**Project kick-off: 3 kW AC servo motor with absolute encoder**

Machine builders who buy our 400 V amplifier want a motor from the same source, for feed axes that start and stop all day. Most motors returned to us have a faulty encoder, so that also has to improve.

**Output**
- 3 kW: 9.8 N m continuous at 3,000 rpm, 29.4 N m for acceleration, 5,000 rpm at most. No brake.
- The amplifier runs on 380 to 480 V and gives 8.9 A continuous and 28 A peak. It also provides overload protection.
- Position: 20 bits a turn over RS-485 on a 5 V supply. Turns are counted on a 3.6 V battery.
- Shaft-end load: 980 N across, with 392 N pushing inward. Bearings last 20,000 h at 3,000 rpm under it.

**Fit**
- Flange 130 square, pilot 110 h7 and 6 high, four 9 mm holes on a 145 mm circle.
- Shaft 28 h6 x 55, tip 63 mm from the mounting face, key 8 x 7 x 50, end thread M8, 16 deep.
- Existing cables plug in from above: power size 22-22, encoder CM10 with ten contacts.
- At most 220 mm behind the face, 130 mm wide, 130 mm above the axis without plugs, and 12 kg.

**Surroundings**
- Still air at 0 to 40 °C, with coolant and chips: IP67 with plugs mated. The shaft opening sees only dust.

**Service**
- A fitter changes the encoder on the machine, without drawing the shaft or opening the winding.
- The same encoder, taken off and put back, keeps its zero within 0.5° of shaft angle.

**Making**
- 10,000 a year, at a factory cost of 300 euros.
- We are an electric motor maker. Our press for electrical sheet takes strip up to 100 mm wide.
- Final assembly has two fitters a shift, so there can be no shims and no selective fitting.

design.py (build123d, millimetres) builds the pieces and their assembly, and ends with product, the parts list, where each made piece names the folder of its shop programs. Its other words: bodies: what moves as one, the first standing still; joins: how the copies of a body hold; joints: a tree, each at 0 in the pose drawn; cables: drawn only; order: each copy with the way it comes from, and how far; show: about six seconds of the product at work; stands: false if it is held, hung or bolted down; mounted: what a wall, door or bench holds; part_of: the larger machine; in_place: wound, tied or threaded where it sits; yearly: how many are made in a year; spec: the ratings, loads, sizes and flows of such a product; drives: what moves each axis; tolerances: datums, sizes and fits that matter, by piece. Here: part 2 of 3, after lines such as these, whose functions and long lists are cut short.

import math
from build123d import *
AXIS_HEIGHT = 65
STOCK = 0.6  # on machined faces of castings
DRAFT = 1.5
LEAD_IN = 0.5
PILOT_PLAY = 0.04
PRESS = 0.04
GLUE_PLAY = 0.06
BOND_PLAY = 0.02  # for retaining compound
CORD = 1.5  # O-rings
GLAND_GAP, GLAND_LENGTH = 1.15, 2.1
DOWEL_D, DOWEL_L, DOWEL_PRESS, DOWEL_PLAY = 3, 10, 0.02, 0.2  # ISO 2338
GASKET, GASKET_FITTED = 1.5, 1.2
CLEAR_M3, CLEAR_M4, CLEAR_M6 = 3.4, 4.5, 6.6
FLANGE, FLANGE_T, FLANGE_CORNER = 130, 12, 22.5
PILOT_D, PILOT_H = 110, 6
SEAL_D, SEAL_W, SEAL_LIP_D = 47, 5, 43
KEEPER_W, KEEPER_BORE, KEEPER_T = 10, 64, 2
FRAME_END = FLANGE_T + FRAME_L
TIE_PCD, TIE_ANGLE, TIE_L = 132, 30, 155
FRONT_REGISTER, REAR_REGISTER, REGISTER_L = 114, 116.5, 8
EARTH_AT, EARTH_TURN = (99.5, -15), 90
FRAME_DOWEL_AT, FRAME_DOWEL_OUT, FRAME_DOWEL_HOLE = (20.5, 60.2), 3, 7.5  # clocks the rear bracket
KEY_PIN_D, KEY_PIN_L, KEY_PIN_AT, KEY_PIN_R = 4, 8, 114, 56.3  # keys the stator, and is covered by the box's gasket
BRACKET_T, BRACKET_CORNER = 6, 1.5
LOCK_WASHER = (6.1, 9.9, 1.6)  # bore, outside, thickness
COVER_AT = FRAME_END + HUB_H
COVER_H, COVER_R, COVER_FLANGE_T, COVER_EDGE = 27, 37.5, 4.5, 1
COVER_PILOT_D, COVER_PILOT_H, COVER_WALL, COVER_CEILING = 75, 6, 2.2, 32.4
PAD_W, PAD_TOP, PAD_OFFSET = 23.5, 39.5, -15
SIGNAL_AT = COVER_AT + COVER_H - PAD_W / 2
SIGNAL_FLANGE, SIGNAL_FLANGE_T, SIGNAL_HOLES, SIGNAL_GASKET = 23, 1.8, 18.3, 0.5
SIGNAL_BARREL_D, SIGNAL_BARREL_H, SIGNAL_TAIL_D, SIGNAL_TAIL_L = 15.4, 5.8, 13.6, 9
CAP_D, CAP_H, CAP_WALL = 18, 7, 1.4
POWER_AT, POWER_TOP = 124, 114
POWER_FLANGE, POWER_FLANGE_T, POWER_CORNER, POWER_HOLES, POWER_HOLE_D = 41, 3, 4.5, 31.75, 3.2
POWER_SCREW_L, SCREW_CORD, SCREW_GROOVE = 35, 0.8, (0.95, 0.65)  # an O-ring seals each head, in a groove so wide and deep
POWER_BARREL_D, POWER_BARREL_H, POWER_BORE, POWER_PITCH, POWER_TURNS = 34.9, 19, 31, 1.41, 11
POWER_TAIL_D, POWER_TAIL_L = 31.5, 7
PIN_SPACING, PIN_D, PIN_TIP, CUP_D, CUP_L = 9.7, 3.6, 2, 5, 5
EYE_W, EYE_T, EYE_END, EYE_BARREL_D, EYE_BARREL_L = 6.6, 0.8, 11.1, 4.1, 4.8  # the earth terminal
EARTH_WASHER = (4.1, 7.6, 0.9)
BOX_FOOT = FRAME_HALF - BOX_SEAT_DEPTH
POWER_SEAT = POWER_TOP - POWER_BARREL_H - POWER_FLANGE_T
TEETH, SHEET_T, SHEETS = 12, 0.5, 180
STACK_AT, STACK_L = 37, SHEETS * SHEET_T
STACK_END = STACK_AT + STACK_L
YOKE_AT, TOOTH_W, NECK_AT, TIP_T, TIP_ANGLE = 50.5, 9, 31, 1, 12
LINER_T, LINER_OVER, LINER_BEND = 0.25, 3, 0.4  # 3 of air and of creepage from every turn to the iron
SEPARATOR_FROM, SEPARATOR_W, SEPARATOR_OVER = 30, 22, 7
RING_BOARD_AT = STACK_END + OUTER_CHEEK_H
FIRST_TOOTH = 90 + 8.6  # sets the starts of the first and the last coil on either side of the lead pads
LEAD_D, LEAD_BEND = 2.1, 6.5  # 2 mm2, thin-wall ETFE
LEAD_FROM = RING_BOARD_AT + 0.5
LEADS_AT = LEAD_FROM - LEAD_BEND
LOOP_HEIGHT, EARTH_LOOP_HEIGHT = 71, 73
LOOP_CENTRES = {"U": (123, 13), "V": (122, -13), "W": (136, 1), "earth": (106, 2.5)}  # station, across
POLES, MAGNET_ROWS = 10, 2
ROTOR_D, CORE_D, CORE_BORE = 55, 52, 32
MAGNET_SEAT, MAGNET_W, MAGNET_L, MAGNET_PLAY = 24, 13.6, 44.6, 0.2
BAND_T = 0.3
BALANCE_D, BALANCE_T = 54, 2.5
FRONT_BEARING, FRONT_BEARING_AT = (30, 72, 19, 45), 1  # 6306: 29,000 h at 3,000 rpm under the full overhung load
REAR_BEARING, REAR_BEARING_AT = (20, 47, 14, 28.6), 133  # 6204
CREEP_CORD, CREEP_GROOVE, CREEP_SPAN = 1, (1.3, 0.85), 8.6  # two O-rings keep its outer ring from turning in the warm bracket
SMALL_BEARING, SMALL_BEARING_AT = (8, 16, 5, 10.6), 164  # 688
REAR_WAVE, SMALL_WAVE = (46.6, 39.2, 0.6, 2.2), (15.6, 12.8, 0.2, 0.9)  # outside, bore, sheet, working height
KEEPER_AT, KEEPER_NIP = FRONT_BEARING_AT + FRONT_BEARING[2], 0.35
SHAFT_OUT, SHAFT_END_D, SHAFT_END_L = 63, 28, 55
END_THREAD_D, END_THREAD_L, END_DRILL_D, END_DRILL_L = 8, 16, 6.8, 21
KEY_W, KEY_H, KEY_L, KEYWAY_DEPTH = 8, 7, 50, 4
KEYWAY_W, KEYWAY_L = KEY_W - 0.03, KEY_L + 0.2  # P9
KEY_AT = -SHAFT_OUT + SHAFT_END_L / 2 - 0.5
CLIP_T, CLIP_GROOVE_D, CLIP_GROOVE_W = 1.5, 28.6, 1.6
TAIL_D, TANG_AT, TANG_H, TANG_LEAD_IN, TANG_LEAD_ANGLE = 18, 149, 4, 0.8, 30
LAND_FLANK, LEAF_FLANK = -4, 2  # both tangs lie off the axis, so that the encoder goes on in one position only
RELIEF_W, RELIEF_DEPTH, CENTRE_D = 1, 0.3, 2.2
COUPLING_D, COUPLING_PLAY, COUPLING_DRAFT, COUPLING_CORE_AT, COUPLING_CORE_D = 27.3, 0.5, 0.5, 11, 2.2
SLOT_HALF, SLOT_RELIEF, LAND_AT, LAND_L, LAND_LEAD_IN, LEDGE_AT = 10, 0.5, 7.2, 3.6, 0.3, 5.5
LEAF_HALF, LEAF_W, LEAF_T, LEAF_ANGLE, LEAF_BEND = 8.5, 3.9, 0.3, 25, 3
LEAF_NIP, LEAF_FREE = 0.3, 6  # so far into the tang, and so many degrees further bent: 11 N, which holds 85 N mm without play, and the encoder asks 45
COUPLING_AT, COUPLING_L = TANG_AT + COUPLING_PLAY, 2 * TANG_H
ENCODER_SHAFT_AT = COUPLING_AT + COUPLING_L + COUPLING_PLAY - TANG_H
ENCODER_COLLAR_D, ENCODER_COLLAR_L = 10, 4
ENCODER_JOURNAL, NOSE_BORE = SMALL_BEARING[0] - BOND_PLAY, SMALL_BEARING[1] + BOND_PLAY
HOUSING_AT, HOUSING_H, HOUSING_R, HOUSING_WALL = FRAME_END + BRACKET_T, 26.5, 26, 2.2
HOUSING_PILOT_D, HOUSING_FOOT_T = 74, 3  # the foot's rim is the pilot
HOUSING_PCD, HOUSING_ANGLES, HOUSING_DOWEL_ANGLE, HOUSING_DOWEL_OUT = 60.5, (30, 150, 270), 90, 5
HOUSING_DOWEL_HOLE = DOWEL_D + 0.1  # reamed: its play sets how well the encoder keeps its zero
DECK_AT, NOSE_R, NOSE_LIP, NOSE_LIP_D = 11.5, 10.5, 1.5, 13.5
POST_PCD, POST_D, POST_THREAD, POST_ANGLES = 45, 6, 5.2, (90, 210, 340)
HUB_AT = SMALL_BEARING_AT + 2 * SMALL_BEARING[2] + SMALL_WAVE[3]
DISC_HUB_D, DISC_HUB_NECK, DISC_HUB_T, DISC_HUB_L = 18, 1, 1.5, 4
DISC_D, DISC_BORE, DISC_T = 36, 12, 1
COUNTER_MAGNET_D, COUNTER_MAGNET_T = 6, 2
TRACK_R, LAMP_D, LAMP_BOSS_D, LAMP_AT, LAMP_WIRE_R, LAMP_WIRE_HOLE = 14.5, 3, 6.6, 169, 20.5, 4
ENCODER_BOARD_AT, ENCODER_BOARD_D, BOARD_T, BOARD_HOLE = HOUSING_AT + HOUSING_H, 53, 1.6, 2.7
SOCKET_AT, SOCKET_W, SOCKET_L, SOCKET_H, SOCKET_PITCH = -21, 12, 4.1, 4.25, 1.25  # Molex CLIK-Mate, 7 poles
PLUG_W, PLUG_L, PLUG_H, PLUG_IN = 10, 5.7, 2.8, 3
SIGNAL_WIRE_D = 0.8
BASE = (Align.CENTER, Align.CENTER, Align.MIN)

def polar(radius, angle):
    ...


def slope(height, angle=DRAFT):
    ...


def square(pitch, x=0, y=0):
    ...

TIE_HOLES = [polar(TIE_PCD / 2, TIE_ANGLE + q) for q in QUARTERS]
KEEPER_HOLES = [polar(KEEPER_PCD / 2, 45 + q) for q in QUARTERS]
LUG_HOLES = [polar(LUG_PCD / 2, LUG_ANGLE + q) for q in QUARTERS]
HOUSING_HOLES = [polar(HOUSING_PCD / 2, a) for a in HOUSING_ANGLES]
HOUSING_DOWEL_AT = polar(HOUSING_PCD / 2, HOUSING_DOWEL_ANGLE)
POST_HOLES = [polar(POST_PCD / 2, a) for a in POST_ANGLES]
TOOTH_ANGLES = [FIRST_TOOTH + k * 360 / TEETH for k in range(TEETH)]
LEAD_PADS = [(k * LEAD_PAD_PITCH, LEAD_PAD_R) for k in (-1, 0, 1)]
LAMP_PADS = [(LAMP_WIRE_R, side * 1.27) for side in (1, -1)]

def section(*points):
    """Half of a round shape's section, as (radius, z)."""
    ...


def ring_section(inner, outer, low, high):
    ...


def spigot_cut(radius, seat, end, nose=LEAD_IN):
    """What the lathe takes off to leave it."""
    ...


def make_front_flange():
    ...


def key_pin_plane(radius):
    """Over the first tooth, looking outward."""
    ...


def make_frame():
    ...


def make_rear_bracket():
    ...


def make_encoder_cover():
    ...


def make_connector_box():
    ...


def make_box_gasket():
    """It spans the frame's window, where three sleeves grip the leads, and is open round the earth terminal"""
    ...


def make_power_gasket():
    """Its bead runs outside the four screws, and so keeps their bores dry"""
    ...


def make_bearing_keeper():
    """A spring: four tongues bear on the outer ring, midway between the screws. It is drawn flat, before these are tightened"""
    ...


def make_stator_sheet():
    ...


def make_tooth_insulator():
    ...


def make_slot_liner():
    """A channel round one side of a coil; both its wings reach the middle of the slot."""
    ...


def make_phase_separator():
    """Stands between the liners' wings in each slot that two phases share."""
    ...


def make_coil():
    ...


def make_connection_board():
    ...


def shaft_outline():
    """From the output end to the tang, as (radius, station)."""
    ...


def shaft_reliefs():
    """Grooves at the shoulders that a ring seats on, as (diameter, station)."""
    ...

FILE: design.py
def tang_cut():
    """What the mill takes off a shaft's end, which points up, to leave a tang along X with a lead-in on both flanks."""
    flat = TANG_H - slope(TANG_LEAD_IN, 90 - TANG_LEAD_ANGLE)
    with BuildPart() as cut:
        with BuildSketch(Plane.YZ):
            Rectangle(2 * TAIL_D, TANG_H, align=(Align.CENTER, Align.MIN))
            Polygon((LAND_FLANK, 0), (LEAF_FLANK, 0), (LEAF_FLANK, flat), (LEAF_FLANK - TANG_LEAD_IN, TANG_H), (LAND_FLANK + TANG_LEAD_IN, TANG_H),
                    (LAND_FLANK, flat), align=None, mode=Mode.SUBTRACT)
        extrude(amount=TAIL_D, both=True)
    return cut.part


def make_shaft():
    """The core's seat has a straight knurl, which is drawn smooth"""
    with BuildPart() as shaft:
        revolve(section((0, -SHAFT_OUT), *shaft_outline(), (0, TANG_AT + TANG_H)), Axis.Z)
        for d, station in shaft_reliefs():
            revolve(ring_section(d / 2 - RELIEF_DEPTH, d / 2, station, station + RELIEF_W), Axis.Z, mode=Mode.SUBTRACT)
        with Locations((0, 0, TANG_AT + TANG_H)):
            Cone(0, CENTRE_D / 2, slope(CENTRE_D / 2, 60), align=(Align.CENTER, Align.CENTER, Align.MAX), mode=Mode.SUBTRACT)
        with Locations(Plane(origin=(0, 0, -SHAFT_OUT), z_dir=(0, 0, -1))):
            CounterSinkHole(END_THREAD_D / 2, END_THREAD_D / 2 + 1, END_THREAD_L, 60)  # M8
            Hole(END_DRILL_D / 2, END_DRILL_L)
        with BuildSketch(Plane((0, SHAFT_END_D / 2 - KEYWAY_DEPTH, KEY_AT), x_dir=(0, 0, 1), z_dir=(0, 1, 0))):
            SlotOverall(KEYWAY_L, KEYWAY_W)
        extrude(amount=KEYWAY_DEPTH, mode=Mode.SUBTRACT)
        with Locations((0, 0, TANG_AT)):  # drives the encoder
            add(tang_cut(), mode=Mode.SUBTRACT)
    return shaft.part


def make_rotor_sheet():
    with BuildPart() as sheet:
        with BuildSketch():
            Circle(CORE_D / 2)
            with PolarLocations(MAGNET_SEAT, POLES):  # a notch locates each magnet
                Rectangle(ROTOR_D, MAGNET_W + MAGNET_PLAY, align=(Align.MIN, Align.CENTER), mode=Mode.SUBTRACT)
            Circle(CORE_BORE / 2, mode=Mode.SUBTRACT)
        extrude(amount=SHEET_T)
    return sheet.part


def make_magnet():
    with BuildPart() as magnet:
        with BuildSketch():
            Circle(ROTOR_D / 2)
            with Locations((MAGNET_SEAT, 0)):
                Rectangle(ROTOR_D, MAGNET_W, align=(Align.MIN, Align.CENTER), mode=Mode.INTERSECT)
        extrude(amount=MAGNET_L)
    return magnet.part


def make_magnet_band():
    with BuildPart() as band:
        revolve(ring_section(ROTOR_D / 2, ROTOR_D / 2 + BAND_T, 0, STACK_L), Axis.Z)
    return band.part


def make_balance_ring():
    with BuildPart() as ring:
        revolve(ring_section(CORE_BORE / 2, BALANCE_D / 2, 0, BALANCE_T), Axis.Z)
    return ring.part


# ---------------------------------------------------------------- encoder


def on_leaf(x):
    """A point on the spring's face toward the tang, with both legs drawn on to where they meet."""
    apex = LEAF_FLANK - LEAF_NIP - (LEAF_BEND + LEAF_T) * (1 / polar(1, LEAF_ANGLE)[0] - 1)
    return x, apex + slope(abs(x), LEAF_ANGLE)


def make_coupling_spring():
    """As it lies in the disc, clamped between two ledges and the back of its pocket, until the tang lifts its crown."""
    with BuildPart() as spring:
        with BuildSketch():
            with BuildLine():
                FilletPolyline(on_leaf(-LEAF_HALF), on_leaf(0), on_leaf(LEAF_HALF), radius=LEAF_BEND + LEAF_T)
                offset(amount=LEAF_T, side=Side.LEFT)
            make_face()
        extrude(amount=LEAF_W, dir=(0, 0, 1))
    return spring.part


def coupling_layer():
    """Half of the disc, from its middle up. The spring presses the tang onto two lands, on which it slides along X."""
    wall, mouth, end = LAND_FLANK - SLOT_RELIEF, LEAF_FLANK + SLOT_RELIEF, LEAF_HALF + SLOT_RELIEF
    ledge, back = on_leaf(LEDGE_AT)[1], on_leaf(LEAF_HALF)[1] + polar(LEAF_T, LEAF_ANGLE)[0]
    half = [(SLOT_HALF, wall), (SLOT_HALF, mouth), (LEDGE_AT, mouth), (LEDGE_AT, ledge), (end, ledge), (end, back)]
    with BuildPart() as layer:
        with BuildSketch():
            Circle(COUPLING_D / 2)
            Polygon(*half, *[(-x, y) for x, y in reversed(half)], align=None, mode=Mode.SUBTRACT)
            with PolarLocations(COUPLING_CORE_AT, 4, 45):  # cored, to keep the walls even
                Circle(COUPLING_CORE_D / 2, mode=Mode.SUBTRACT)
        extrude(amount=TANG_H, taper=COUPLING_DRAFT)
        for x in (-LAND_AT, LAND_AT):  # without draft
            with BuildSketch(Plane.YZ.offset(x)):
                Polygon((wall - 0.2, 0), (LAND_FLANK, 0), (LAND_FLANK, TANG_H - slope(LAND_LEAD_IN, 90 - TANG_LEAD_ANGLE)),
                        (LAND_FLANK - LAND_LEAD_IN, TANG_H), (wall - 0.2, TANG_H), align=None)
            extrude(amount=LAND_L / 2, both=True)
    return layer.part


def make_coupling_disc():
    """Oldham disc of two like halves, crosswise. The bracket's bore keeps it from shifting to take a tang that is turned half round."""
    layer = coupling_layer()
    with BuildPart() as disc:
        with Locations((0, 0, TANG_H)):
            add([layer.mirror(Plane.XY), layer.mirror(Plane((0, 0, 0), z_dir=(1, -1, 0)))])
    return disc.part


def encoder_shaft_outline():
    head, collar, journal = TAIL_D / 2, ENCODER_COLLAR_D / 2, ENCODER_JOURNAL / 2
    shoulder, top = SMALL_BEARING_AT - ENCODER_SHAFT_AT, HUB_AT + DISC_HUB_L + 0.5 - ENCODER_SHAFT_AT
    return [(head - 0.3, 0), (head, 0.3), (head, shoulder - ENCODER_COLLAR_L), (collar, shoulder - ENCODER_COLLAR_L), (collar, shoulder),
            (journal, shoulder), (journal, top - 0.3), (journal - 0.3, top)]


def make_encoder_shaft():
    top = encoder_shaft_outline()[-1][1]
    with BuildPart() as shaft:
        revolve(section((0, 0), *encoder_shaft_outline(), (0, top)), Axis.Z)
        with Locations((0, 0, top)):
            Hole((COUNTER_MAGNET_D + 0.1) / 2, COUNTER_MAGNET_T)
        with Locations(Plane((0, 0, TANG_H), x_dir=(0, 1, 0), z_dir=(0, 0, -1))):
            add(tang_cut(), mode=Mode.SUBTRACT)
    return shaft.part


def disc_hub_outline():
    bore, neck, pilot, seat = SMALL_BEARING[0] / 2, ENCODER_COLLAR_D / 2, (DISC_BORE - GLUE_PLAY) / 2, DISC_HUB_NECK + DISC_HUB_T
    return [(bore, 0.3), (bore + 0.3, 0), (neck, 0), (neck, DISC_HUB_NECK), (DISC_HUB_D / 2, DISC_HUB_NECK), (DISC_HUB_D / 2, seat), (pilot, seat),
            (pilot, DISC_HUB_L - 0.3), (pilot - 0.3, DISC_HUB_L), (bore, DISC_HUB_L)]


def make_disc_hub():
    with BuildPart() as hub:
        revolve(section(*disc_hub_outline()), Axis.Z)
    return hub.part


def encoder_housing_casting():
    """A cup over the coupling and a cup round the code disc, with the bearing nose in the deck between them."""
    top, deck_top = HOUSING_H + STOCK, DECK_AT + HOUSING_WALL
    nose_low, nose_high = SMALL_BEARING_AT - NOSE_LIP - HOUSING_AT, HUB_AT - HOUSING_AT
    pilot_r, bore_r, lip_r = (HOUSING_PILOT_D + STOCK) / 2, SMALL_BEARING[1] / 2 - STOCK / 2, NOSE_LIP_D / 2
    foot_r, inner_r = HOUSING_R + slope(top), HOUSING_R - HOUSING_WALL
    with BuildPart() as casting:
        revolve(section((inner_r + 0.3, -STOCK), (pilot_r + 0.15, -STOCK), (pilot_r, HOUSING_FOOT_T),
                        (foot_r + 0.4, HOUSING_FOOT_T), (foot_r - 0.1, HOUSING_FOOT_T + 0.5), (HOUSING_R, top), (inner_r, top),
                        (inner_r - 0.5, deck_top + 0.6), (inner_r - 1.1, deck_top),
                        (NOSE_R + 0.9, deck_top), (NOSE_R + 0.3, deck_top + 0.6), (NOSE_R, nose_high), (bore_r, nose_high),
                        (bore_r - 0.3, nose_low + NOSE_LIP + 0.3),
                        (lip_r + 0.1, nose_low + NOSE_LIP + 0.3), (lip_r, nose_low), (NOSE_R, nose_low), (NOSE_R + 0.15, DECK_AT - 0.6),
                        (NOSE_R + 0.75, DECK_AT), (inner_r - 0.8, DECK_AT), (inner_r - 0.2, DECK_AT - 0.6)), Axis.Z)
        with BuildSketch(Plane.XY.offset(deck_top)):
            with Locations(*POST_HOLES):
                Circle(POST_D / 2 + slope(top - deck_top))
        extrude(amount=top - deck_top, taper=DRAFT)
        with BuildSketch(Plane.XY.offset(deck_top)):
            with Locations((TRACK_R - 1.5, 0)):
                SlotCenterToCenter(3, LAMP_BOSS_D)
        extrude(amount=nose_high - 2 - deck_top, taper=DRAFT)
    return casting.part


def make_encoder_housing():
    pilot_r, bore_r = (HOUSING_PILOT_D - PILOT_PLAY) / 2, NOSE_BORE / 2
    floor, mouth = SMALL_BEARING_AT - HOUSING_AT, HUB_AT - HOUSING_AT
    with BuildPart() as housing:
        add(encoder_housing_casting())
        split(bisect_by=Plane.XY.offset(HOUSING_H), keep=Keep.BOTTOM)
        split(bisect_by=Plane.XY)
        revolve(spigot_cut(pilot_r, HOUSING_FOOT_T, 0), Axis.Z, mode=Mode.SUBTRACT)
        revolve(section((0, floor), (bore_r, floor), (bore_r, mouth - 0.3), (bore_r + 0.3, mouth), (0, mouth)), Axis.Z, mode=Mode.SUBTRACT)
        with Locations(*HOUSING_HOLES):
            Hole(CLEAR_M3 / 2)
        with Locations(HOUSING_DOWEL_AT):
            Hole(HOUSING_DOWEL_HOLE / 2)
        with Locations(Plane.XY.offset(HOUSING_H)), Locations(*POST_HOLES):
            Hole(1.25, POST_THREAD)  # M2.5
        with Locations(Plane(origin=(TRACK_R, 0, DECK_AT), z_dir=(0, 0, -1))):
            CounterBoreHole((LAMP_D + 0.1) / 2, 2, LAMP_AT + 1 - HOUSING_AT - DECK_AT)
        with Locations((LAMP_WIRE_R, 0)):
            Hole(LAMP_WIRE_HOLE / 2)
    return housing.part


def make_wire_seal():
    """Resin round the lamp's wires, which shuts the code disc's room against the coupling's."""
    with BuildPart() as seal:
        Cylinder((LAMP_WIRE_HOLE - BOND_PLAY) / 2, HOUSING_WALL, align=BASE)
        with Locations(*[(x - LAMP_WIRE_R, y) for x, y in LAMP_PADS]):
            Hole(SIGNAL_WIRE_D / 2)
    return seal.part


def make_encoder_board():
    with BuildPart() as board:
        with BuildSketch():
            Circle(ENCODER_BOARD_D / 2)
            with Locations(*POST_HOLES):
                Circle(BOARD_HOLE / 2, mode=Mode.SUBTRACT)
            with Locations(*LAMP_PADS):
                Circle(0.5, mode=Mode.SUBTRACT)
        extrude(amount=BOARD_T)
    return board.part


def make_code_disc():
    with BuildPart() as disc:
        revolve(ring_section(DISC_BORE / 2, DISC_D / 2, 0, DISC_T), Axis.Z)
        chamfer(disc.edges().filter_by(GeomType.CIRCLE), 0.2)
    return disc.part


# ---------------------------------------------------------------- bought parts


def make_bearing_ring(size, inner):
    """The inner ring with its raceway, or the outer ring with both seals and the row of balls as one ring"""
    bore, outside, width, shoulder = size
    pitch_r, ball_r, edge = (bore + outside) / 4, 0.15 * (outside - bore), min(1, outside / 50)
    with BuildPart() as ring:
        if inner:
            revolve(section((bore / 2, edge), (bore / 2 + edge, 0), (shoulder / 2, 0), (shoulder / 2, width), (bore / 2 + edge, width),
                            (bore / 2, width - edge)), Axis.Z)
            with Locations((0, 0, width / 2)):
                Torus(pitch_r, ball_r + 0.02, mode=Mode.SUBTRACT)
        else:
            land, lip, seal = 2 * pitch_r - shoulder / 2, shoulder / 2 + 0.1, 0.3 + width / 20
            half = [(land, seal), (lip, seal), (lip, 0.3), (land + edge / 2, 0.3), (land + edge / 2, 0), (outside / 2 - edge, 0), (outside / 2, edge)]
            revolve(section(*half, *[(r, width - z) for r, z in reversed(half)]), Axis.Z)
            with Locations((0, 0, width / 2)):
                Torus(pitch_r, ball_r)
    return ring.part


def creep_rings_at():
    return [(REAR_BEARING[2] + side * CREEP_SPAN) / 2 for side in (-1, 1)]


def make_rear_outer_ring():
    radius, (width, depth) = REAR_BEARING[1] / 2, CREEP_GROOVE
    with BuildPart() as ring:
        add(make_bearing_ring(REAR_BEARING, False))
        for z in creep_rings_at():
            revolve(ring_section(radius - depth, radius, z - width / 2, z + width / 2), Axis.Z, mode=Mode.SUBTRACT)
    return ring.part


def make_wave_washer(size):
    outside, bore, sheet, height = size
    wave = (height - sheet) / 2
    rims = [Edge.make_spline([(*polar(d / 2, a), wave + polar(wave, 3 * a)[0]) for a in range(0, 360, 10)], periodic=True) for d in (bore, outside)]
    with BuildPart() as washer:
        extrude(Face.make_surface_from_curves(*rims), amount=sheet, dir=(0, 0, 1))
    return washer.part


def make_shaft_seal():
    """DIN 3760 AS: case, sprung lip and dust lip."""
    r, room = FRONT_BEARING[0] / 2, (SEAL_D - FRONT_BEARING[0]) / 2
    case = [(0.93, 0), (1, 0.1), (1, 0.9), (0.93, 1), (0.76, 1), (0.72, 0.95), (0.72, 0.28)]
    lips = [(0.3, 0.28), (0.25, 0.42), (0.36, 0.6), (0.36, 0.88), (0.3, 0.95), (0.23, 0.95), (0, 0.72), (0.2, 0.28), (0, 0.1), (0, 0.04), (0.22, 0)]
    with BuildPart() as seal:
        revolve(section(*[(r + a * room, b * SEAL_W) for a, b in case], *[(r + a * SEAL_W, b * SEAL_W) for a, b in lips]), Axis.Z)
    return seal.part


def make_circlip():
    inner, lug, gap = CLIP_GROOVE_D / 2, 5, 4.2
    with BuildPart() as clip:
        with BuildSketch():
            with Locations((0, 0.7)):
                Circle(inner + 2.8)
            with Locations((0, -inner)):
                Rectangle(gap + 8, 2 * lug)
            Circle(inner + lug, mode=Mode.INTERSECT)
            Circle(inner, mode=Mode.SUBTRACT)
            Rectangle(gap, 2 * inner, align=(Align.CENTER, Align.MAX), mode=Mode.SUBTRACT)
            with Locations((-4.1, -16.8), (4.1, -16.8)):
                Circle(1, mode=Mode.SUBTRACT)
        extrude(amount=CLIP_T)
    return clip.part


def make_key():
    with BuildPart() as key:
        with BuildSketch():
            SlotOverall(KEY_L, KEY_W)
        extrude(amount=KEY_H)
        chamfer(key.edges().group_by(Axis.Z)[0] + key.edges().group_by(Axis.Z)[-1], 0.3)
    return key.part


def make_o_ring(inside, gap=GLAND_GAP, cord=CORD):
    """As it sits, drawn into both faces alike."""
    with BuildPart() as ring:
        Torus((inside + gap) / 2, cord / 2)
    return ring.part


def make_dowel(d, length):
    with BuildPart() as dowel:
        Cylinder(d / 2, length, align=BASE)
        chamfer(dowel.edges().filter_by(GeomType.CIRCLE), 0.1 * d)
    return dowel.part


def make_washer(size, arc=360):
    """A lock washer is slit, and drawn pressed flat."""
    bore, outside, thickness = size
    with BuildPart() as washer:
        revolve(ring_section(bore / 2, outside / 2, 0, thickness), Axis.Z, arc)
    return washer.part


def make_cap_screw(d, length, head_d, key):
    with BuildPart() as screw:
        revolve(section((0, -length), (0.4 * d, -length), (d / 2, 0.1 * d - length), (d / 2, 0), (head_d / 2, 0), (head_d / 2, 0.9 * d),
                        (head_d / 2 - 0.1 * d, d), (0, d)), Axis.Z)
        with BuildSketch(Plane.XY.offset(d)):
            RegularPolygon(key / 2, 6, major_radius=False)
        extrude(amount=-0.55 * d, mode=Mode.SUBTRACT)
    return screw.part


def make_button_screw(d, length, head_d, head_h, key):
    rim, crown = (head_d / 2, 0.15 * head_h), (0.4 * d, head_h)
    with BuildPart() as screw:
        with BuildSketch(Plane.XZ):
            with BuildLine():
                Polyline(crown, (0, head_h), (0, -length), (0.4 * d, -length), (d / 2, 0.1 * d - length), (d / 2, 0), (head_d / 2, 0), rim)
                RadiusArc(crown, rim, d)
            make_face()
        revolve(axis=Axis.Z)
        with BuildSketch(Plane.XY.offset(head_h)):
            RegularPolygon(key / 2, 6, major_radius=False)
        extrude(amount=-0.6 * head_h, mode=Mode.SUBTRACT)
    return screw.part


def make_pan_screw(d, length, head_d, head_h):
    with BuildPart() as screw:
        revolve(section((0, -length), (0.4 * d, -length), (d / 2, 0.1 * d - length), (d / 2, 0), (head_d / 2, 0), (head_d / 2, head_h), (0, head_h)),
                Axis.Z)
        fillet(screw.edges().sort_by(Axis.Z)[-1], 0.55 * head_h)
        with BuildSketch(Plane.XY.offset(head_h)):
            Rectangle(d, 0.24 * d)
            Rectangle(0.24 * d, d)
        extrude(amount=-0.6 * head_h, mode=Mode.SUBTRACT)
    return screw.part


def make_sealing_screw():
    with BuildPart() as screw:
        add(make_pan_screw(3, POWER_SCREW_L, 5.6, 2.4))
        revolve(ring_section(1.5, 1.5 + SCREW_GROOVE[0], 0, SCREW_GROOVE[1]), Axis.Z, mode=Mode.SUBTRACT)
    return screw.part


def make_power_receptacle():
    crest, top = POWER_BARREL_D / 2, POWER_FLANGE_T + POWER_BARREL_H
    ridge = ((crest - 0.75, 0.1), (crest, 0.6), (crest, 0.8), (crest - 0.75, 1.3))
    thread = [(r, top - 2 - k * POWER_PITCH + z) for k in range(POWER_TURNS, 0, -1) for r, z in ridge]
    insert = POWER_FLANGE_T + 1
    with BuildPart() as receptacle:
        with BuildSketch():
            RectangleRounded(POWER_FLANGE, POWER_FLANGE, POWER_CORNER)
        extrude(amount=POWER_FLANGE_T)
        fillet(receptacle.edges().group_by(Axis.Z)[-1], 0.6)
        revolve(section((0, -POWER_TAIL_L), (POWER_TAIL_D / 2, -POWER_TAIL_L), (POWER_TAIL_D / 2, 0), (crest - 0.75, 0), *thread,
                        (crest - 0.75, top - 0.5), (crest - 1.2, top),
                        (POWER_BORE / 2, top), (POWER_BORE / 2, insert), (0, insert)), Axis.Z)
        with Locations((0, POWER_BORE / 2, insert)):  # polarising key, between contacts D and A
            Box(2.2, 2.4, POWER_BARREL_H - 3, align=BASE)
        with Locations(*square(POWER_HOLES)):
            Hole(POWER_HOLE_D / 2)
        with Locations(*square(PIN_SPACING)):
            Hole(PIN_D / 2)
    return receptacle.part


def make_power_contact():
    tip, cup = POWER_FLANGE_T + POWER_BARREL_H - PIN_TIP, -POWER_TAIL_L - CUP_L
    with BuildPart() as contact:
        revolve(section((0, cup + 4), (LEAD_D / 2 + 0.3, cup + 4), (LEAD_D / 2 + 0.3, cup), (CUP_D / 2, cup), (CUP_D / 2, -POWER_TAIL_L),
                        (PIN_D / 2, -POWER_TAIL_L), (PIN_D / 2, tip), (0, tip)), Axis.Z)
        fillet(contact.edges().sort_by(Axis.Z)[-1], 0.45 * PIN_D)
    return contact.part


def signal_pins():
    """Places 1 to 10, in rows of three, four and three."""
    return [(row * 2.8, (k - (count - 1) / 2) * 2.8) for row, count in ((-1, 3), (0, 4), (1, 3)) for k in range(count)]


def make_encoder_receptacle():
    top = SIGNAL_FLANGE_T + SIGNAL_BARREL_H
    with BuildPart() as receptacle:
        with BuildSketch():
            RectangleRounded(SIGNAL_FLANGE, SIGNAL_FLANGE, 2.3)
        extrude(amount=SIGNAL_FLANGE_T)
        revolve(section((0, -SIGNAL_TAIL_L), (SIGNAL_TAIL_D / 2, -SIGNAL_TAIL_L), (SIGNAL_TAIL_D / 2, 0), (SIGNAL_BARREL_D / 2, 0),
                        (SIGNAL_BARREL_D / 2, top),
                        (SIGNAL_TAIL_D / 2, top), (SIGNAL_TAIL_D / 2, SIGNAL_FLANGE_T), (0, SIGNAL_FLANGE_T)), Axis.Z)
        with BuildSketch(Plane.XY.offset(-SIGNAL_TAIL_L - 1.5)):
            with Locations(*signal_pins()):
                Circle(0.5)
        extrude(amount=SIGNAL_TAIL_L + top)
        with Locations(*square(SIGNAL_HOLES)):
            Hole(1.45)
    return receptacle.part


def make_encoder_gasket():
    with BuildPart() as gasket:
        with BuildSketch():
            RectangleRounded(SIGNAL_FLANGE, SIGNAL_FLANGE, 2.3)
            Circle(SIGNAL_TAIL_D / 2 + LEAD_IN, mode=Mode.SUBTRACT)
            with Locations(*square(SIGNAL_HOLES)):
                Circle(1.45, mode=Mode.SUBTRACT)
        extrude(amount=SIGNAL_GASKET + 0.1)
    return gasket.part


def make_dust_cap():
    with BuildPart() as cap:
        Cylinder(CAP_D / 2, CAP_H, align=BASE)
        fillet(cap.edges().sort_by(Axis.Z)[-1], 2.6)
        Cylinder(SIGNAL_BARREL_D / 2 - 0.02, CAP_H - CAP_WALL, align=BASE, mode=Mode.SUBTRACT)
    return cap.part


def make_earth_terminal():
    eye, neck, barrel_from = EYE_W / 2, EYE_BARREL_D / 3, EYE_END - EYE_BARREL_L
    with BuildPart() as terminal:
        with BuildSketch():
            Circle(eye)
            Polygon((0, -eye), (barrel_from + 0.5, -neck), (barrel_from + 0.5, neck), (0, eye), align=None)
            Circle(2.15, mode=Mode.SUBTRACT)
        extrude(amount=EYE_T)
        with BuildSketch(Plane.YZ.offset(barrel_from)):
            with Locations((0, EYE_BARREL_D / 2)):
                Circle(EYE_BARREL_D / 2)
                Circle(EYE_BARREL_D / 2 - EYE_T - 0.1, mode=Mode.SUBTRACT)
        extrude(amount=EYE_BARREL_L)
    return terminal.part


def make_lamp():
    with BuildPart() as lamp:
        revolve(section((0, 0), (1.9, 0), (1.9, 1), (LAMP_D / 2, 1), (LAMP_D / 2, 5.2), (0, 5.2)), Axis.Z)
        fillet(lamp.edges().sort_by(Axis.Z)[-1], 1.4)
        with GridLocations(1, 2.54, 1, 2):
            Box(0.5, 0.5, 4, align=(Align.CENTER, Align.CENTER, Align.MAX))
    return lamp.part


def make_counter_magnet():
    with BuildPart() as magnet:
        Cylinder(COUNTER_MAGNET_D / 2, COUNTER_MAGNET_T, align=BASE)
        chamfer(magnet.edges().filter_by(GeomType.CIRCLE), 0.15)
    return magnet.part


def make_harness_socket():
    """Its mouth faces -Y."""
    with BuildPart() as socket:
        Box(SOCKET_W, SOCKET_L, SOCKET_H, align=BASE)
        with Locations((0, -SOCKET_L / 2, SOCKET_H / 2)):
            Box(PLUG_W, 2 * PLUG_IN, PLUG_H, mode=Mode.SUBTRACT)
            with Locations((PLUG_W / 4, 0, PLUG_H / 2)):  # keyway
                Box(1, 2 * PLUG_IN, 0.8, mode=Mode.SUBTRACT)
    return socket.part


def make_harness_plug():
    """Its latch and contacts are left out"""
    with BuildPart() as plug:
        Box(PLUG_W + PRESS, PLUG_L, PLUG_H, align=(Align.CENTER, Align.MAX, Align.CENTER))
        with Locations((PLUG_W / 4, 0, PLUG_H / 2)):
            Box(0.9, PLUG_L, 0.7, align=(Align.CENTER, Align.MAX, Align.CENTER))
    return plug.part


# ---------------------------------------------------------------- assembly


def at(station, place=(0, 0), turn=0):
    """On the motor's axis, or beside it, with the piece's Z to the rear."""
    return Location(Plane.YZ) * Location((place[0], place[1] + AXIS_HEIGHT, station), (0, 0, turn))


def above(station, height, across=0, turn=0):
    """Above the motor's axis, with the piece's Z up."""
    return Location((station, across, AXIS_HEIGHT + height), (0, 0, turn))


FLIP = Rot(180, 0, 0)
STACK_MIDDLE = STACK_AT + STACK_L / 2
MAGNETS_AT = [STACK_AT + (row + 0.5) * STACK_L / MAGNET_ROWS - MAGNET_L / 2 for row in range(MAGNET_ROWS)]
SQUEEZE = (GASKET - GASKET_FITTED) / 2
WASHERS_AT = FRAME_END + BRACKET_T
SIGNAL_SEAT = PAD_TOP + SIGNAL_GASKET
SMALL_BEARINGS_AT = (SMALL_BEARING_AT, HUB_AT - SMALL_BEARING[2])
BOARD_TOP = ENCODER_BOARD_AT + BOARD_T
PLUG_NOSE = SOCKET_AT - SOCKET_L / 2 + PLUG_IN

if __name__ == "__main__":
    stator_sheet, rotor_sheet, insulator, liner, coil = make_stator_sheet(), make_rotor_sheet(), make_tooth_insulator(), make_slot_liner(), make_coil()
    magnet, balance_ring, contact, leaf = make_magnet(), make_balance_ring(), make_power_contact(), make_coupling_spring()
    separator, upright = make_phase_separator(), Pos(SEPARATOR_FROM + SEPARATOR_W / 2, LINER_T / 2) * Rot(90, 0, 0)
    lock_washer, dowel = make_washer(LOCK_WASHER, 352), make_dowel(DOWEL_D, DOWEL_L)
    creep_ring = make_o_ring(REAR_BEARING[1] - 2 * CREEP_GROOVE[1], CREEP_GROOVE[1], CREEP_CORD)
    screw_ring = make_o_ring(3, SCREW_GROOVE[0], SCREW_CORD)
    small_inner, small_outer = make_bearing_ring(SMALL_BEARING, True), make_bearing_ring(SMALL_BEARING, False)
    tie_bolt, keeper_screw, cover_screw = make_cap_screw(6, TIE_L, 10, 5), make_button_screw(4, 10, 7.6, 2.2, 2.5), make_cap_screw(3, 10, 5.5, 2.5)
    power_screw, small_screw = make_sealing_screw(), make_pan_screw(2.5, 6, 5, 2.1)
    assembly = Compound(children=[
        at(FLANGE_T) * make_frame(),  # Frame-1
        at(0) * make_front_flange(),  # Front flange-1
        at(FRAME_END) * make_rear_bracket(),  # Rear bracket-1
        at(COVER_AT) * make_encoder_cover(),  # Encoder cover-1
        above(POWER_AT, BOX_FOOT) * make_connector_box(),  # Connector box-1
        *[at(WASHERS_AT, hole) * lock_washer for hole in TIE_HOLES],  # Lock washer
        *[at(WASHERS_AT + LOCK_WASHER[2], hole) * tie_bolt for hole in TIE_HOLES],  # Tie bolt
        at(FLANGE_T) * key_pin_plane(KEY_PIN_R).location * make_dowel(KEY_PIN_D, KEY_PIN_L),  # Stator key pin-1
        at(FRAME_END + FRAME_DOWEL_OUT - DOWEL_L, FRAME_DOWEL_AT) * dowel,  # Dowel-1
        at(HOUSING_AT + HOUSING_DOWEL_OUT - DOWEL_L, HOUSING_DOWEL_AT) * dowel,  # Dowel-2
        *[at(COVER_AT + COVER_FLANGE_T, hole) * cover_screw for hole in LUG_HOLES],  # Cover screw
        at(FLANGE_T + GLAND_LENGTH / 2) * make_o_ring(FRONT_REGISTER),  # Front O-ring-1
        at(FRAME_END - GLAND_LENGTH / 2) * make_o_ring(REAR_REGISTER),  # Rear O-ring-1
        at(COVER_AT - GLAND_LENGTH / 2) * make_o_ring(COVER_PILOT_D),  # Cover O-ring-1
        at(-PILOT_H) * make_shaft_seal(),  # Shaft seal-1
        *[at(STACK_AT + k * SHEET_T, turn=angle) * stator_sheet for angle in TOOTH_ANGLES for k in range(SHEETS)],  # Stator sheet

        *[place * insulator for angle in TOOTH_ANGLES for place in (at(STACK_AT, turn=angle) * FLIP, at(STACK_END, turn=angle))],  # Tooth insulator
        *[at(STACK_MIDDLE, turn=angle) * side * Pos(YOKE_AT, TOOTH_W / 2) * liner for angle in TOOTH_ANGLES for side in (Location(), FLIP)],  # Slot liner
        *[at(STACK_MIDDLE, turn=angle - 180 / TEETH) * upright * separator for angle in TOOTH_ANGLES[::2]],  # Phase separator
        *[at(STACK_MIDDLE, turn=angle) * coil for angle in TOOTH_ANGLES],  # Coil
        at(RING_BOARD_AT) * make_connection_board(),  # Connection board-1
        at(0) * make_shaft(),  # Shaft-1
        above(KEY_AT, SHAFT_END_D / 2 - KEYWAY_DEPTH) * make_key(),  # Key-1
        *[at(STACK_AT + k * SHEET_T) * rotor_sheet for k in range(SHEETS)],  # Rotor sheet
        *[at(station) * balance_ring for station in (STACK_AT - BALANCE_T, STACK_END)],  # Balance ring
        *[at(station, turn=k * 360 / POLES) * magnet for station in MAGNETS_AT for k in range(POLES)],  # Magnet
        at(STACK_AT) * make_magnet_band(),  # Magnet band-1
        at(FRONT_BEARING_AT) * make_bearing_ring(FRONT_BEARING, True),  # Front bearing inner ring-1
        at(FRONT_BEARING_AT) * make_bearing_ring(FRONT_BEARING, False),  # Front bearing outer ring-1
        at(FRONT_BEARING_AT - CLIP_T) * make_circlip(),  # Circlip-1
        at(KEEPER_AT) * make_bearing_keeper(),  # Bearing keeper-1
        *[at(KEEPER_AT + KEEPER_T, hole) * keeper_screw for hole in KEEPER_HOLES],  # Keeper screw
        at(REAR_BEARING_AT) * make_bearing_ring(REAR_BEARING, True),  # Rear bearing inner ring-1
        at(REAR_BEARING_AT) * make_rear_outer_ring(),  # Rear bearing outer ring-1
        *[at(REAR_BEARING_AT + z) * creep_ring for z in creep_rings_at()],  # Rear bearing O-ring
        at(REAR_BEARING_AT + REAR_BEARING[2]) * make_wave_washer(REAR_WAVE),  # Rear wave washer-1
        above(POWER_AT, BOX_FOOT - SQUEEZE) * make_box_gasket(),  # Box gasket-1
        above(POWER_AT, POWER_SEAT - GASKET_FITTED) * make_power_gasket(),  # Power gasket-1
        above(POWER_AT, POWER_SEAT) * make_power_receptacle(),  # Power receptacle-1
        *[above(x, POWER_SEAT, y) * contact for x, y in square(PIN_SPACING, POWER_AT)],  # Power contact
        *[above(x, POWER_SEAT + POWER_FLANGE_T, y) * power_screw for x, y in square(POWER_HOLES, POWER_AT)],  # Power receptacle screw
        *[above(x, POWER_SEAT + POWER_FLANGE_T + SCREW_GROOVE[1] / 2, y) * screw_ring for x, y in square(POWER_HOLES, POWER_AT)],  # Screw O-ring
        above(EARTH_AT[0], BOX_FOOT, EARTH_AT[1], EARTH_TURN) * make_earth_terminal(),  # Earth terminal-1
        above(EARTH_AT[0], BOX_FOOT + EYE_T, EARTH_AT[1]) * make_washer(EARTH_WASHER, 352),  # Earth lock washer-1
        above(EARTH_AT[0], BOX_FOOT + EYE_T + EARTH_WASHER[2], EARTH_AT[1]) * make_pan_screw(4, 6, 8, 3.1),  # Earth screw-1
        at(COUPLING_AT) * make_coupling_disc(),  # Coupling disc-1
        at(COUPLING_AT) * leaf,  # Coupling spring-1
        at(COUPLING_AT + COUPLING_L - LEAF_W, turn=-90) * leaf,  # Coupling spring-2
        at(HOUSING_AT) * make_encoder_housing(),  # Encoder housing-1
        *[at(HOUSING_AT + HOUSING_FOOT_T, hole) * cover_screw for hole in HOUSING_HOLES],  # Encoder screw
        at(ENCODER_SHAFT_AT) * make_encoder_shaft(),  # Encoder shaft-1
        *[at(station) * small_inner for station in SMALL_BEARINGS_AT],  # Encoder bearing inner ring
        *[at(station) * small_outer for station in SMALL_BEARINGS_AT],  # Encoder bearing outer ring
        at(SMALL_BEARING_AT + SMALL_BEARING[2]) * make_wave_washer(SMALL_WAVE),  # Encoder wave washer-1
        at(HUB_AT) * make_disc_hub(),  # Disc hub-1
        at(HUB_AT + DISC_HUB_NECK + DISC_HUB_T) * make_code_disc(),  # Code disc-1
        at(ENCODER_SHAFT_AT + encoder_shaft_outline()[-1][1] - COUNTER_MAGNET_T) * make_counter_magnet(),  # Counter magnet-1
        at(LAMP_AT, (TRACK_R, 0)) * make_lamp(),  # Encoder lamp-1
        at(HOUSING_AT + DECK_AT, (LAMP_WIRE_R, 0)) * make_wire_seal(),  # Wire seal-1
        at(ENCODER_BOARD_AT) * make_encoder_board(),  # Encoder board-1
        *[at(BOARD_TOP, hole) * small_screw for hole in POST_HOLES],  # Board screw
        at(BOARD_TOP, (0, SOCKET_AT)) * make_harness_socket(),  # Harness socket-1
        at(BOARD_TOP + SOCKET_H / 2, (0, PLUG_NOSE)) * make_harness_plug(),  # Harness plug-1
        above(SIGNAL_AT, PAD_TOP - 0.05, PAD_OFFSET) * make_encoder_gasket(),  # Encoder gasket-1
        above(SIGNAL_AT, SIGNAL_SEAT, PAD_OFFSET) * make_encoder_receptacle(),  # Encoder receptacle-1
        *[above(x, SIGNAL_SEAT + SIGNAL_FLANGE_T, y) * small_screw for x, y in square(SIGNAL_HOLES, SIGNAL_AT, PAD_OFFSET)],  # Encoder receptacle screw
        above(SIGNAL_AT, SIGNAL_SEAT + SIGNAL_FLANGE_T + SIGNAL_BARREL_H + CAP_WALL - CAP_H, PAD_OFFSET) * make_dust_cap(),  # Dust cap-1
    ])


# ---------------------------------------------------------------- product


def copies(name, count, first=1):
    return [f"{name}-{k}" for k in range(first, first + count)]


def made(folder, material, finish, **more):
    return {"folder": folder, "material": material, "finish": finish, **more}


def bought(name, material, finish, grams, **more):
    return {"bought": name, "material": material, "finish": finish, "grams": grams, **more}


def put(names, way, travel):
    return {"put": [names] if isinstance(names, str) else names, "from": way, "travel": travel}


def fit(diameter, z, size, position=None, centre=(0, 0)):
    return {"at": [centre[0] + diameter / 2, centre[1], z], "size": size, **({"position": position} if position else {})}


def level(y, z, band):
    return {"at": [0, y, z], "place": band}


def drawing(seat, register, *fits):
    return {"general": "ISO 2768-mK", "datums": [list(seat), register["at"]], "features": [register, *fits]}


def world(station, across, height):
    return [station, across, AXIS_HEIGHT + height]


def cable(d, finish, *points):
    return {"d": d, "finish": finish, "through": [["stator", world(*point), list(way)] for point, way in points]}


REAR, FRONT, UP, DOWN = (1, 0, 0), (-1, 0, 0), (0, 0, 1), (0, 0, -1)
PAINT = "#1d2329 paint"
STACKS = [copies("Stator sheet", SHEETS, 1 + k * SHEETS) for k in range(TEETH)]
SEPARATORS = copies("Phase separator", TEETH // 2)
CORE = copies("Rotor sheet", SHEETS)
MAGNETS = copies("Magnet", POLES * MAGNET_ROWS)
FRONT_BEARING_NAME = "deep groove ball bearing 6306-2RZ C3, 30 x 72 x 19, 26.7 kN"
REAR_BEARING_NAME = "creep-proof deep groove ball bearing AC-6204-2RZ C3, 20 x 47 x 14, 12.8 kN"
SEALING_SCREW_NAME = "self-sealing pan head screw M3 x 35, stainless A2, silicone ring, locking patch"
POWER_RECEPTACLE_NAME = "waterproof box receptacle CE05-2A22-22PD-D, 4 contacts of size 8, 500 V, 46 A"
ENCODER_RECEPTACLE_NAME = "encoder receptacle CM10-R10P, 10 contacts, 3 A"


def tooth_joins(k):
    """Sheets are bonded by their varnish, and the dip bonds insulators and liners; laser spots on the outside close the seams."""
    stack, (front, rear), liners, coil = STACKS[k], copies("Tooth insulator", 2, 2 * k + 1), copies("Slot liner", 2, 2 * k + 1), f"Coil-{k + 1}"
    return [*[[a, b, "glue"] for a, b in zip(stack, stack[1:])], [front, stack[0], "glue"], [rear, stack[-1], "glue"],
            *[[liner, stack[SHEETS // 2], "glue"] for liner in liners],
            [coil, front, "linked"], [coil, rear, "linked"], [coil, "Connection board-1", "solder"],
            *[[stack[n], STACKS[k - 1][n], "weld"] for n in range(SHEETS // 8, SHEETS, SHEETS // 4)],
            [stack[0], "Frame-1", "glue"]]  # the frame is shrunk on over a retaining compound, on every sheet


def stacking(name, sheets):
    """Sheet on sheet, in the heated choke under the blanking punch: the die delivers the bonded pack."""
    return {"group": name, "steps": [{"put": sheets[:1]}, *[put(sheet, REAR, SHEET_T) for sheet in sheets[1:]]]}


def tooth_steps(k):
    (front, rear), liners = copies("Tooth insulator", 2, 2 * k + 1), copies("Slot liner", 2, 2 * k + 1)
    flanks = [(0, *polar(1, TOOTH_ANGLES[k] + side * 90)) for side in (1, -1)]
    return {"group": f"tooth {k + 1}", "steps": [{"put": [f"@stack {k + 1}"]}, put(front, FRONT, 10), put(rear, REAR, 10),
                                                 *[put(liner, way, 15) for liner, way in zip(liners, flanks)],
                                                 {"put": [f"Coil-{k + 1}"], "in_place": "wound"}]}


def seam_way(k):
    """Square to the seam between a tooth and the one before, as the tongue enters the groove."""
    return (0, *polar(1, TOOTH_ANGLES[k] - 180 / TEETH + 90))


def half_ring(first):
    others = [put(f"@tooth {k + 1}", seam_way(k), 10) for k in range(first + 1, first + TEETH // 2)]
    return {"group": f"half from tooth {first + 1}", "steps": [{"put": [f"@tooth {first + 1}"]}, *others]}


def service_loop(start, contact, centre, sense, low, high, turns=0):
    """A lead's way from its start, round a centre and up into a solder cup: the receptacle lifts clear of the box to be soldered or changed."""
    cup = dict(zip("ADCB", square(PIN_SPACING, POWER_AT)))[contact]

    def touch(point, side):
        away = Vector(*point) - Vector(*centre)
        return math.degrees(math.atan2(away.Y, away.X) + side * math.acos(LEAD_BEND / away.length))

    first = touch(start, sense)
    span = sense * (touch(cup, -sense) - first) % 360 + 360 * turns
    steps, way = math.ceil(span / 70), []
    for k in range(steps + 1):
        angle = first + sense * span * k / steps
        climb = (high - low) / (math.radians(span) * LEAD_BEND) if 0 < k < steps else 0
        (x, y), heading = polar(LEAD_BEND, angle), (*polar(sense, angle + 90), climb)
        way.append(((centre[0] + x, centre[1] + y, low + (high - low) * k / steps), heading))
    leaving, arriving = Vector(*start, low) + Vector(way[0][1]) * LEAD_BEND, Vector(*cup, high) - Vector(way[-1][1]) * LEAD_BEND
    return [(tuple(leaving), way[0][1]), *way, (tuple(arriving), way[-1][1]), ((*cup, high + LEAD_BEND), UP), ((*cup, CUP_MOUTH), UP)]


def phase_lead(phase, contact, sense, finish):
    across, height = LEAD_PADS["WVU".index(phase)]
    return cable(LEAD_D, finish, ((LEAD_FROM, across, height), FRONT), ((LEADS_AT, across, height + LEAD_BEND), UP),
                 ((LEADS_AT, across, LOOP_HEIGHT - LEAD_BEND), UP),
                 *service_loop((LEADS_AT, across), contact, LOOP_CENTRES[phase], sense, LOOP_HEIGHT, LOOP_HEIGHT))


def earth_lead(finish):
    """The longest of the four, so that it is the last to tear."""
    way, height = (*polar(1, EARTH_TURN), 0), BOX_FOOT + EYE_BARREL_D / 2
    crimp = [at_screw + (EYE_END - 1) * along for at_screw, along in zip(EARTH_AT, way)]
    return cable(LEAD_D, finish, ((*crimp, height), way), *service_loop(crimp, "D", LOOP_CENTRES["earth"], -1, height, EARTH_LOOP_HEIGHT, turns=1))


def signal_wire(k, finish):
    """Down from the receptacle, across the back of the board and round into the plug: slack enough to lift the cover."""
    along, across = signal_pins()[(4, 9, 6, 5, 1, 2, 10)[k] - 1]
    pole, bend, plug = (k - 3) * SOCKET_PITCH, 2.8, BOARD_TOP + SOCKET_H / 2
    return cable(SIGNAL_WIRE_D, finish, ((SIGNAL_AT + along, PAD_OFFSET + across, SIGNAL_SEAT - SIGNAL_TAIL_L - 1.5), DOWN),
                 ((plug + 2 * bend, PAD_OFFSET / 2 + pole, 8), (0, 0.35, -1)),
                 ((plug + 2 * bend, pole, PLUG_NOSE - PLUG_L - 0.5), DOWN), ((plug + bend, pole, PLUG_NOSE - PLUG_L - 0.5 - bend), FRONT),
                 ((plug, pole, PLUG_NOSE - PLUG_L), UP))


def lamp_wire(k, finish):
    (radius, height), bend = LAMP_PADS[k], (LAMP_WIRE_R - TRACK_R) / 2
    return cable(SIGNAL_WIRE_D, finish, ((LAMP_AT - 4, TRACK_R, height), FRONT), ((LAMP_AT - 4 - bend, TRACK_R + bend, height), (0, 1, 0)),
                 ((LAMP_AT - 4, radius, height), REAR), ((ENCODER_BOARD_AT, radius, height), REAR))


CUP_MOUTH = POWER_SEAT - POWER_TAIL_L - CUP_L

product = {
    "name": "AC servo motor, 3 kW, 400 V, with absolute encoder",
    "yearly": 10000,
    "pieces": {
        "Frame": made("frame", "aluminium 6063-T6", PAINT),
        "Front flange": made("front_flange", "aluminium A380", PAINT),
        "Rear bracket": made("rear_bracket", "aluminium A380", PAINT),
        "Encoder cover": made("encoder_cover", "aluminium A380", PAINT),
        "Connector box": made("connector_box", "aluminium A380", PAINT),
        "Bearing keeper": made("bearing_keeper", "spring steel", "blackened steel"),
        "Box gasket": made("box_gasket", "rubber NBR", "black rubber"),
        "Power gasket": made("power_gasket", "rubber NBR", "black rubber"),
        "Stator sheet": made("stator_sheet", "electrical steel M400-50A", "steel"),
        "Tooth insulator": made("tooth_insulator", "PBT-GF30 V0", "#e8e0c8 plastic"),
        "Slot liner": made("slot_liner", "PET", "#f2efe4 plastic"),  # film faced with polyester fleece, class F
        "Phase separator": made("phase_separator", "PET", "#f2efe4 plastic"),
        "Coil": made("coil", "copper", "copper"),  # enamelled, class 200, and varnished with the stator
        "Connection board": made("connection_board", "FR4", "green plastic"),
        "Shaft": made("shaft", "steel C45", "bright steel"),
        "Rotor sheet": made("rotor_sheet", "electrical steel M400-50A", "steel"),
        "Balance ring": made("balance_ring", "stainless steel 304", "stainless steel"),
        "Coupling disc": made("coupling_disc", "PA6", "black plastic"),  # heat-stabilised, and greased for life
        "Coupling spring": made("coupling_spring", "stainless spring steel 301", "stainless steel", flexible=True),
        "Encoder housing": made("encoder_housing", "aluminium A380", "aluminium"),
        "Encoder shaft": made("encoder_shaft", "stainless steel 303", "stainless steel"),
        "Disc hub": made("disc_hub", "aluminium 6061-T6", "aluminium"),
        "Encoder board": made("encoder_board", "FR4", "green plastic"),
        "Magnet": bought("arc magnet NdFeB N42SH, 44.6 x 13.6 x 3.5, nickel plated", "neodymium", "nickel", 14.6),
        "Magnet band": bought("glass-fibre banding tape, resin impregnated, 0.3 thick", "glass fibre tape", "#d9c98f plastic", 8),
        "Front bearing inner ring": bought(FRONT_BEARING_NAME, "bearing steel 100Cr6", "bright steel", 110),
        "Front bearing outer ring": bought(FRONT_BEARING_NAME, "bearing steel 100Cr6", "bright steel", 240),
        "Rear bearing inner ring": bought(REAR_BEARING_NAME, "bearing steel 100Cr6", "bright steel", 33),
        "Rear bearing outer ring": bought(REAR_BEARING_NAME, "bearing steel 100Cr6", "bright steel", 72),
        "Rear bearing O-ring": bought(REAR_BEARING_NAME, "rubber NBR", "black rubber", 0.1),
        "Encoder bearing inner ring": {"bought": "BEARING 688"},
        "Encoder bearing outer ring": {"bought": "BEARING 688"},
        "Rear wave washer": bought("wave spring washer for bearing 6204, 46.6 x 39.2 x 0.6, free height 3.6, 90 N at 2.2", "spring steel",
                                   "bright steel", 2.3, flexible=True),
        "Encoder wave washer": bought("wave spring washer for bearing 688, 15.6 x 12.8 x 0.2, free height 1.6, 20 N at 0.9", "spring steel",
                                      "bright steel", 0.1, flexible=True),
        "Circlip": bought("shaft circlip DIN 471 30 x 1.5, groove 28.6 x 1.6", "spring steel", "blackened spring steel", 3.2, flexible=True),
        "Key": bought("parallel key DIN6885 A 8 x 7 x 50, steel C45", "steel C45", "bright steel", 21.2),
        "Shaft seal": bought("rotary shaft seal 30 x 47 x 5, type AS, fkm", "rubber FKM", "black rubber", 11),
        "Front O-ring": {"bought": "ORING 114x1.5", "material": "rubber NBR"},
        "Rear O-ring": {"bought": "ORING 117x1.5", "material": "rubber NBR"},
        "Cover O-ring": {"bought": "ORING 75x1.5", "material": "rubber NBR"},
        "Tie bolt": bought("hexagon socket cap screw JIS B 1176 M6 x 155, class 10.9", "alloy steel 42CrMo4", "blackened steel", 37,
                           threads=[{"male": True, "d": 6, "pitch": 1, "from": [0, 0, 24 - TIE_L], "to": [0, 0, -TIE_L]}]),
        "Lock washer": bought("spring lock washer M6, DIN 7980, 6.1 x 9.9 x 1.6", "spring steel", "blackened steel", 0.6),
        "Stator key pin": {"bought": "ISO2338 4x8"},
        "Dowel": {"bought": "ISO2338 3x10"},
        "Earth lock washer": bought("spring lock washer M4, DIN 127 B, 4.1 x 7.6 x 0.9", "spring steel", "zinc steel", 0.2),
        # Screws without a lock washer are bought with a locking patch on the thread, which their names leave out
        "Cover screw": {"bought": "ISO4762 M3x10", "finish": "blackened steel"},
        "Encoder screw": {"bought": "ISO4762 M3x10", "finish": "blackened steel"},
        "Keeper screw": {"bought": "ISO7380 M4x10", "finish": "zinc steel"},  # low heads, 3.7 from the coils
        "Earth screw": {"bought": "ISO7045 M4x6", "finish": "zinc steel"},
        "Power receptacle screw": bought(SEALING_SCREW_NAME, "stainless steel 304", "stainless steel", 2,
                                         threads=[{"male": True, "d": 3, "pitch": 0.5, "from": [0, 0, 0], "to": [0, 0, -POWER_SCREW_L]}]),
        "Screw O-ring": bought(SEALING_SCREW_NAME, "silicone", "red rubber", 0.01),
        "Encoder receptacle screw": {"bought": "ISO7045 M2.5x6", "finish": "zinc steel"},
        "Board screw": {"bought": "ISO7045 M2.5x6", "finish": "zinc steel"},
        "Power receptacle": bought(POWER_RECEPTACLE_NAME, "aluminium", "#1b1f1e paint", 34),
        "Power contact": bought(POWER_RECEPTACLE_NAME, "brass", "silver", 2.8),
        "Earth terminal": bought("crimp ring terminal JST R2-4S, 2 mm2, M4", "copper, tinned", "tin", 0.7),
        "Encoder receptacle": bought(ENCODER_RECEPTACLE_NAME, "zinc", "#2a2b2c paint", 12),
        "Encoder gasket": bought("flat gasket for CM10 receptacle, 0.6 thick", "rubber NBR", "black rubber", 0.3),
        "Dust cap": bought("dust cap for CM10 receptacle", "PVC", "#101215 plastic", 0.9),
        "Code disc": bought("encoder code disc, chrome on glass, 36 x 12 x 1, nonius tracks of 1024 lines for iC-PN3324", "glass", "clear", 2.3),
        "Counter magnet": bought("disc magnet 6 x 2, magnetised across, neodymium", "neodymium", "nickel", 0.4),
        "Encoder lamp": bought("infrared LED 3 mm, 850 nm, 20 mA, 0.03 W, parallel beam, 125 C", "epoxy", "clear", 0.1),
        "Wire seal": bought("epoxy potting resin, 130 C", "epoxy", "black plastic", 0.04),
        "Harness socket": bought("board socket Molex CLIK-Mate 502386-0770, 7 poles, 50 V, 1 A, 105 C", "PA6", "#efe9d8 plastic", 0.3),
        "Harness plug": bought("keyed plug Molex CLIK-Mate 502380-0700, 7 poles, 50 V, 1 A, 105 C", "PA6", "white plastic", 0.2),
    },
    "bodies": {
        "stator": ["Frame-1"],
        "rotor": ["Shaft-1", "Key-1", *CORE, *copies("Balance ring", 2), *MAGNETS, "Magnet band-1", "Front bearing inner ring-1",
                  "Rear bearing inner ring-1", "Circlip-1", *copies("Coupling spring", 2),
                  "Coupling disc-1", "Encoder shaft-1", *copies("Encoder bearing inner ring", 2), "Disc hub-1", "Code disc-1", "Counter magnet-1"],
    },
    "joins": [
        *[join for k in range(TEETH) for join in tooth_joins(k)],
        *[[separator, f"Slot liner-{4 * k + 2}", "glue"] for k, separator in enumerate(SEPARATORS)],  # by the dip
        *[[a, b, "glue"] for a, b in zip(CORE, CORE[1:])],
        *[[piece, "Shaft-1", "press"] for piece in (*CORE, *copies("Balance ring", 2), "Front bearing inner ring-1", "Rear bearing inner ring-1",
                "Key-1")],
        ["Balance ring-1", CORE[0], "glue"], ["Balance ring-2", CORE[-1], "glue"],
        # A magnet is glued to every sheet under it, and the middle one is named
        *[[magnet, CORE[(2 * (k // POLES) + 1) * SHEETS // (2 * MAGNET_ROWS)], "glue"] for k, magnet in enumerate(MAGNETS)],
        *[["Magnet band-1", magnet, "glue"] for magnet in MAGNETS],
        ["Shaft seal-1", "Front flange-1", "press"],
        ["Stator key pin-1", "Frame-1", "press"], ["Dowel-1", "Frame-1", "press"], ["Dowel-2", "Rear bracket-1", "press"],
        # A press would take the small bearings' clearance: they are bonded while the wave washer preloads them.
        *[[ring, "Encoder housing-1", "glue"] for ring in copies("Encoder bearing outer ring", 2)],
        *[[ring, "Encoder shaft-1", "glue"] for ring in (*copies("Encoder bearing inner ring", 2), "Disc hub-1")],
        ["Code disc-1", "Disc hub-1", "glue"],  # centred by its own tracks, on the running shaft
        ["Counter magnet-1", "Encoder shaft-1", "glue"],
        ["Encoder lamp-1", "Encoder housing-1", "glue"], ["Wire seal-1", "Encoder housing-1", "glue"],
        ["Harness socket-1", "Encoder board-1", "solder"],
        ["Harness plug-1", "Harness socket-1", "press"],  # it latches
        ["Dust cap-1", "Encoder receptacle-1", "press"],
    ],
    "joints": [{"name": "shaft", "type": "hinge", "on": "stator", "moves": "rotor", "at": world(FRONT_BEARING_AT, 0, 0), "axis": [1, 0, 0]}],
    # The field acts between all teeth and all magnets, and one of each is named
    "drives": [{"joint": "shaft", "by": [STACKS[0][SHEETS // 4], "Magnet-1"], "rated": 9.8, "peak": 29.4, "speed": 5000 * 6, "brake": False}],
    # Supply, all from the amplifier in its cabinet, which has the fuses, overload protection and safe torque off, and brakes by shorting the phases:
    #   400 V three-phase, 8.9 A rated, 28 A peak: contacts A, B, C, red, white and black leads of 2 mm2, connection board, 12 coils in star
    #   earth: contact D, green and yellow lead of 2 mm2, ring terminal on the bare frame; box, flange, bracket and cover seat on bare faces
    #   5 V, 0.15 A: encoder receptacle 4 and 9, red and black wires, encoder board; from there up to 20 mA to the lamp by its two wires
    #   3.6 V battery, microamperes: receptacle 6 and 5, orange and white wires, the board's turn counter
    #   position data, RS-485: receptacle 1 and 2, the two blue wires; frame ground: receptacle 10, green wire
    "cables": [
        phase_lead("U", "A", 1, "red rubber"), phase_lead("V", "B", -1, "white rubber"), phase_lead("W", "C", 1, "black rubber"),
        earth_lead("#7fb52a rubber"),
        *[signal_wire(k, f"{colour} rubber") for k, colour in enumerate(("red", "black", "orange", "white", "blue", "#7fc4f0", "green"))],
        lamp_wire(0, "red rubber"), lamp_wire(1, "black rubber"),
    ],
    "order": [
        *[stacking(f"stack {k + 1}", STACKS[k]) for k in range(TEETH)],
        *[tooth_steps(k) for k in range(TEETH)],
        *[half_ring(first) for first in (0, TEETH // 2)],
        {"group": "wound stator", "steps": [{"put": ["@half from tooth 1"]}, put(f"@half from tooth {TEETH // 2 + 1}", seam_way(TEETH // 2), 10),
                                            put(SEPARATORS, REAR, 115), put("Connection board-1", REAR, 10)]},
        stacking("rotor core", CORE),
        {"group": "rotor", "steps": [
            {"put": ["Shaft-1"]}, put("Balance ring-1", REAR, 130), put("@rotor core", REAR, 125), put("Balance ring-2", REAR, 35),
            *[put(magnet, (0, *polar(1, k * 360 / POLES)), 10) for k, magnet in enumerate(MAGNETS)], {"put": ["Magnet band-1"], "in_place": "wound"},
            put("Bearing keeper-1", FRONT, 90), put(["Front bearing inner ring-1", "Front bearing outer ring-1"], FRONT, 90),
            put("Circlip-1", FRONT, 70),
            put(["Rear bearing inner ring-1", "Rear bearing outer ring-1", *copies("Rear bearing O-ring", 2)], REAR, 25),
            put("Front flange-1", FRONT, 90), put(copies("Keeper screw", 4), REAR, 15)]},
        {"group": "frame", "steps": [{"put": ["Frame-1"]}, put("Stator key pin-1", (0, *polar(1, FIRST_TOOTH)), 12), put("Dowel-1", REAR, 10)]},
        {"group": "board", "steps": [{"put": ["Encoder board-1"]}, put("Harness socket-1", REAR, 5)]},
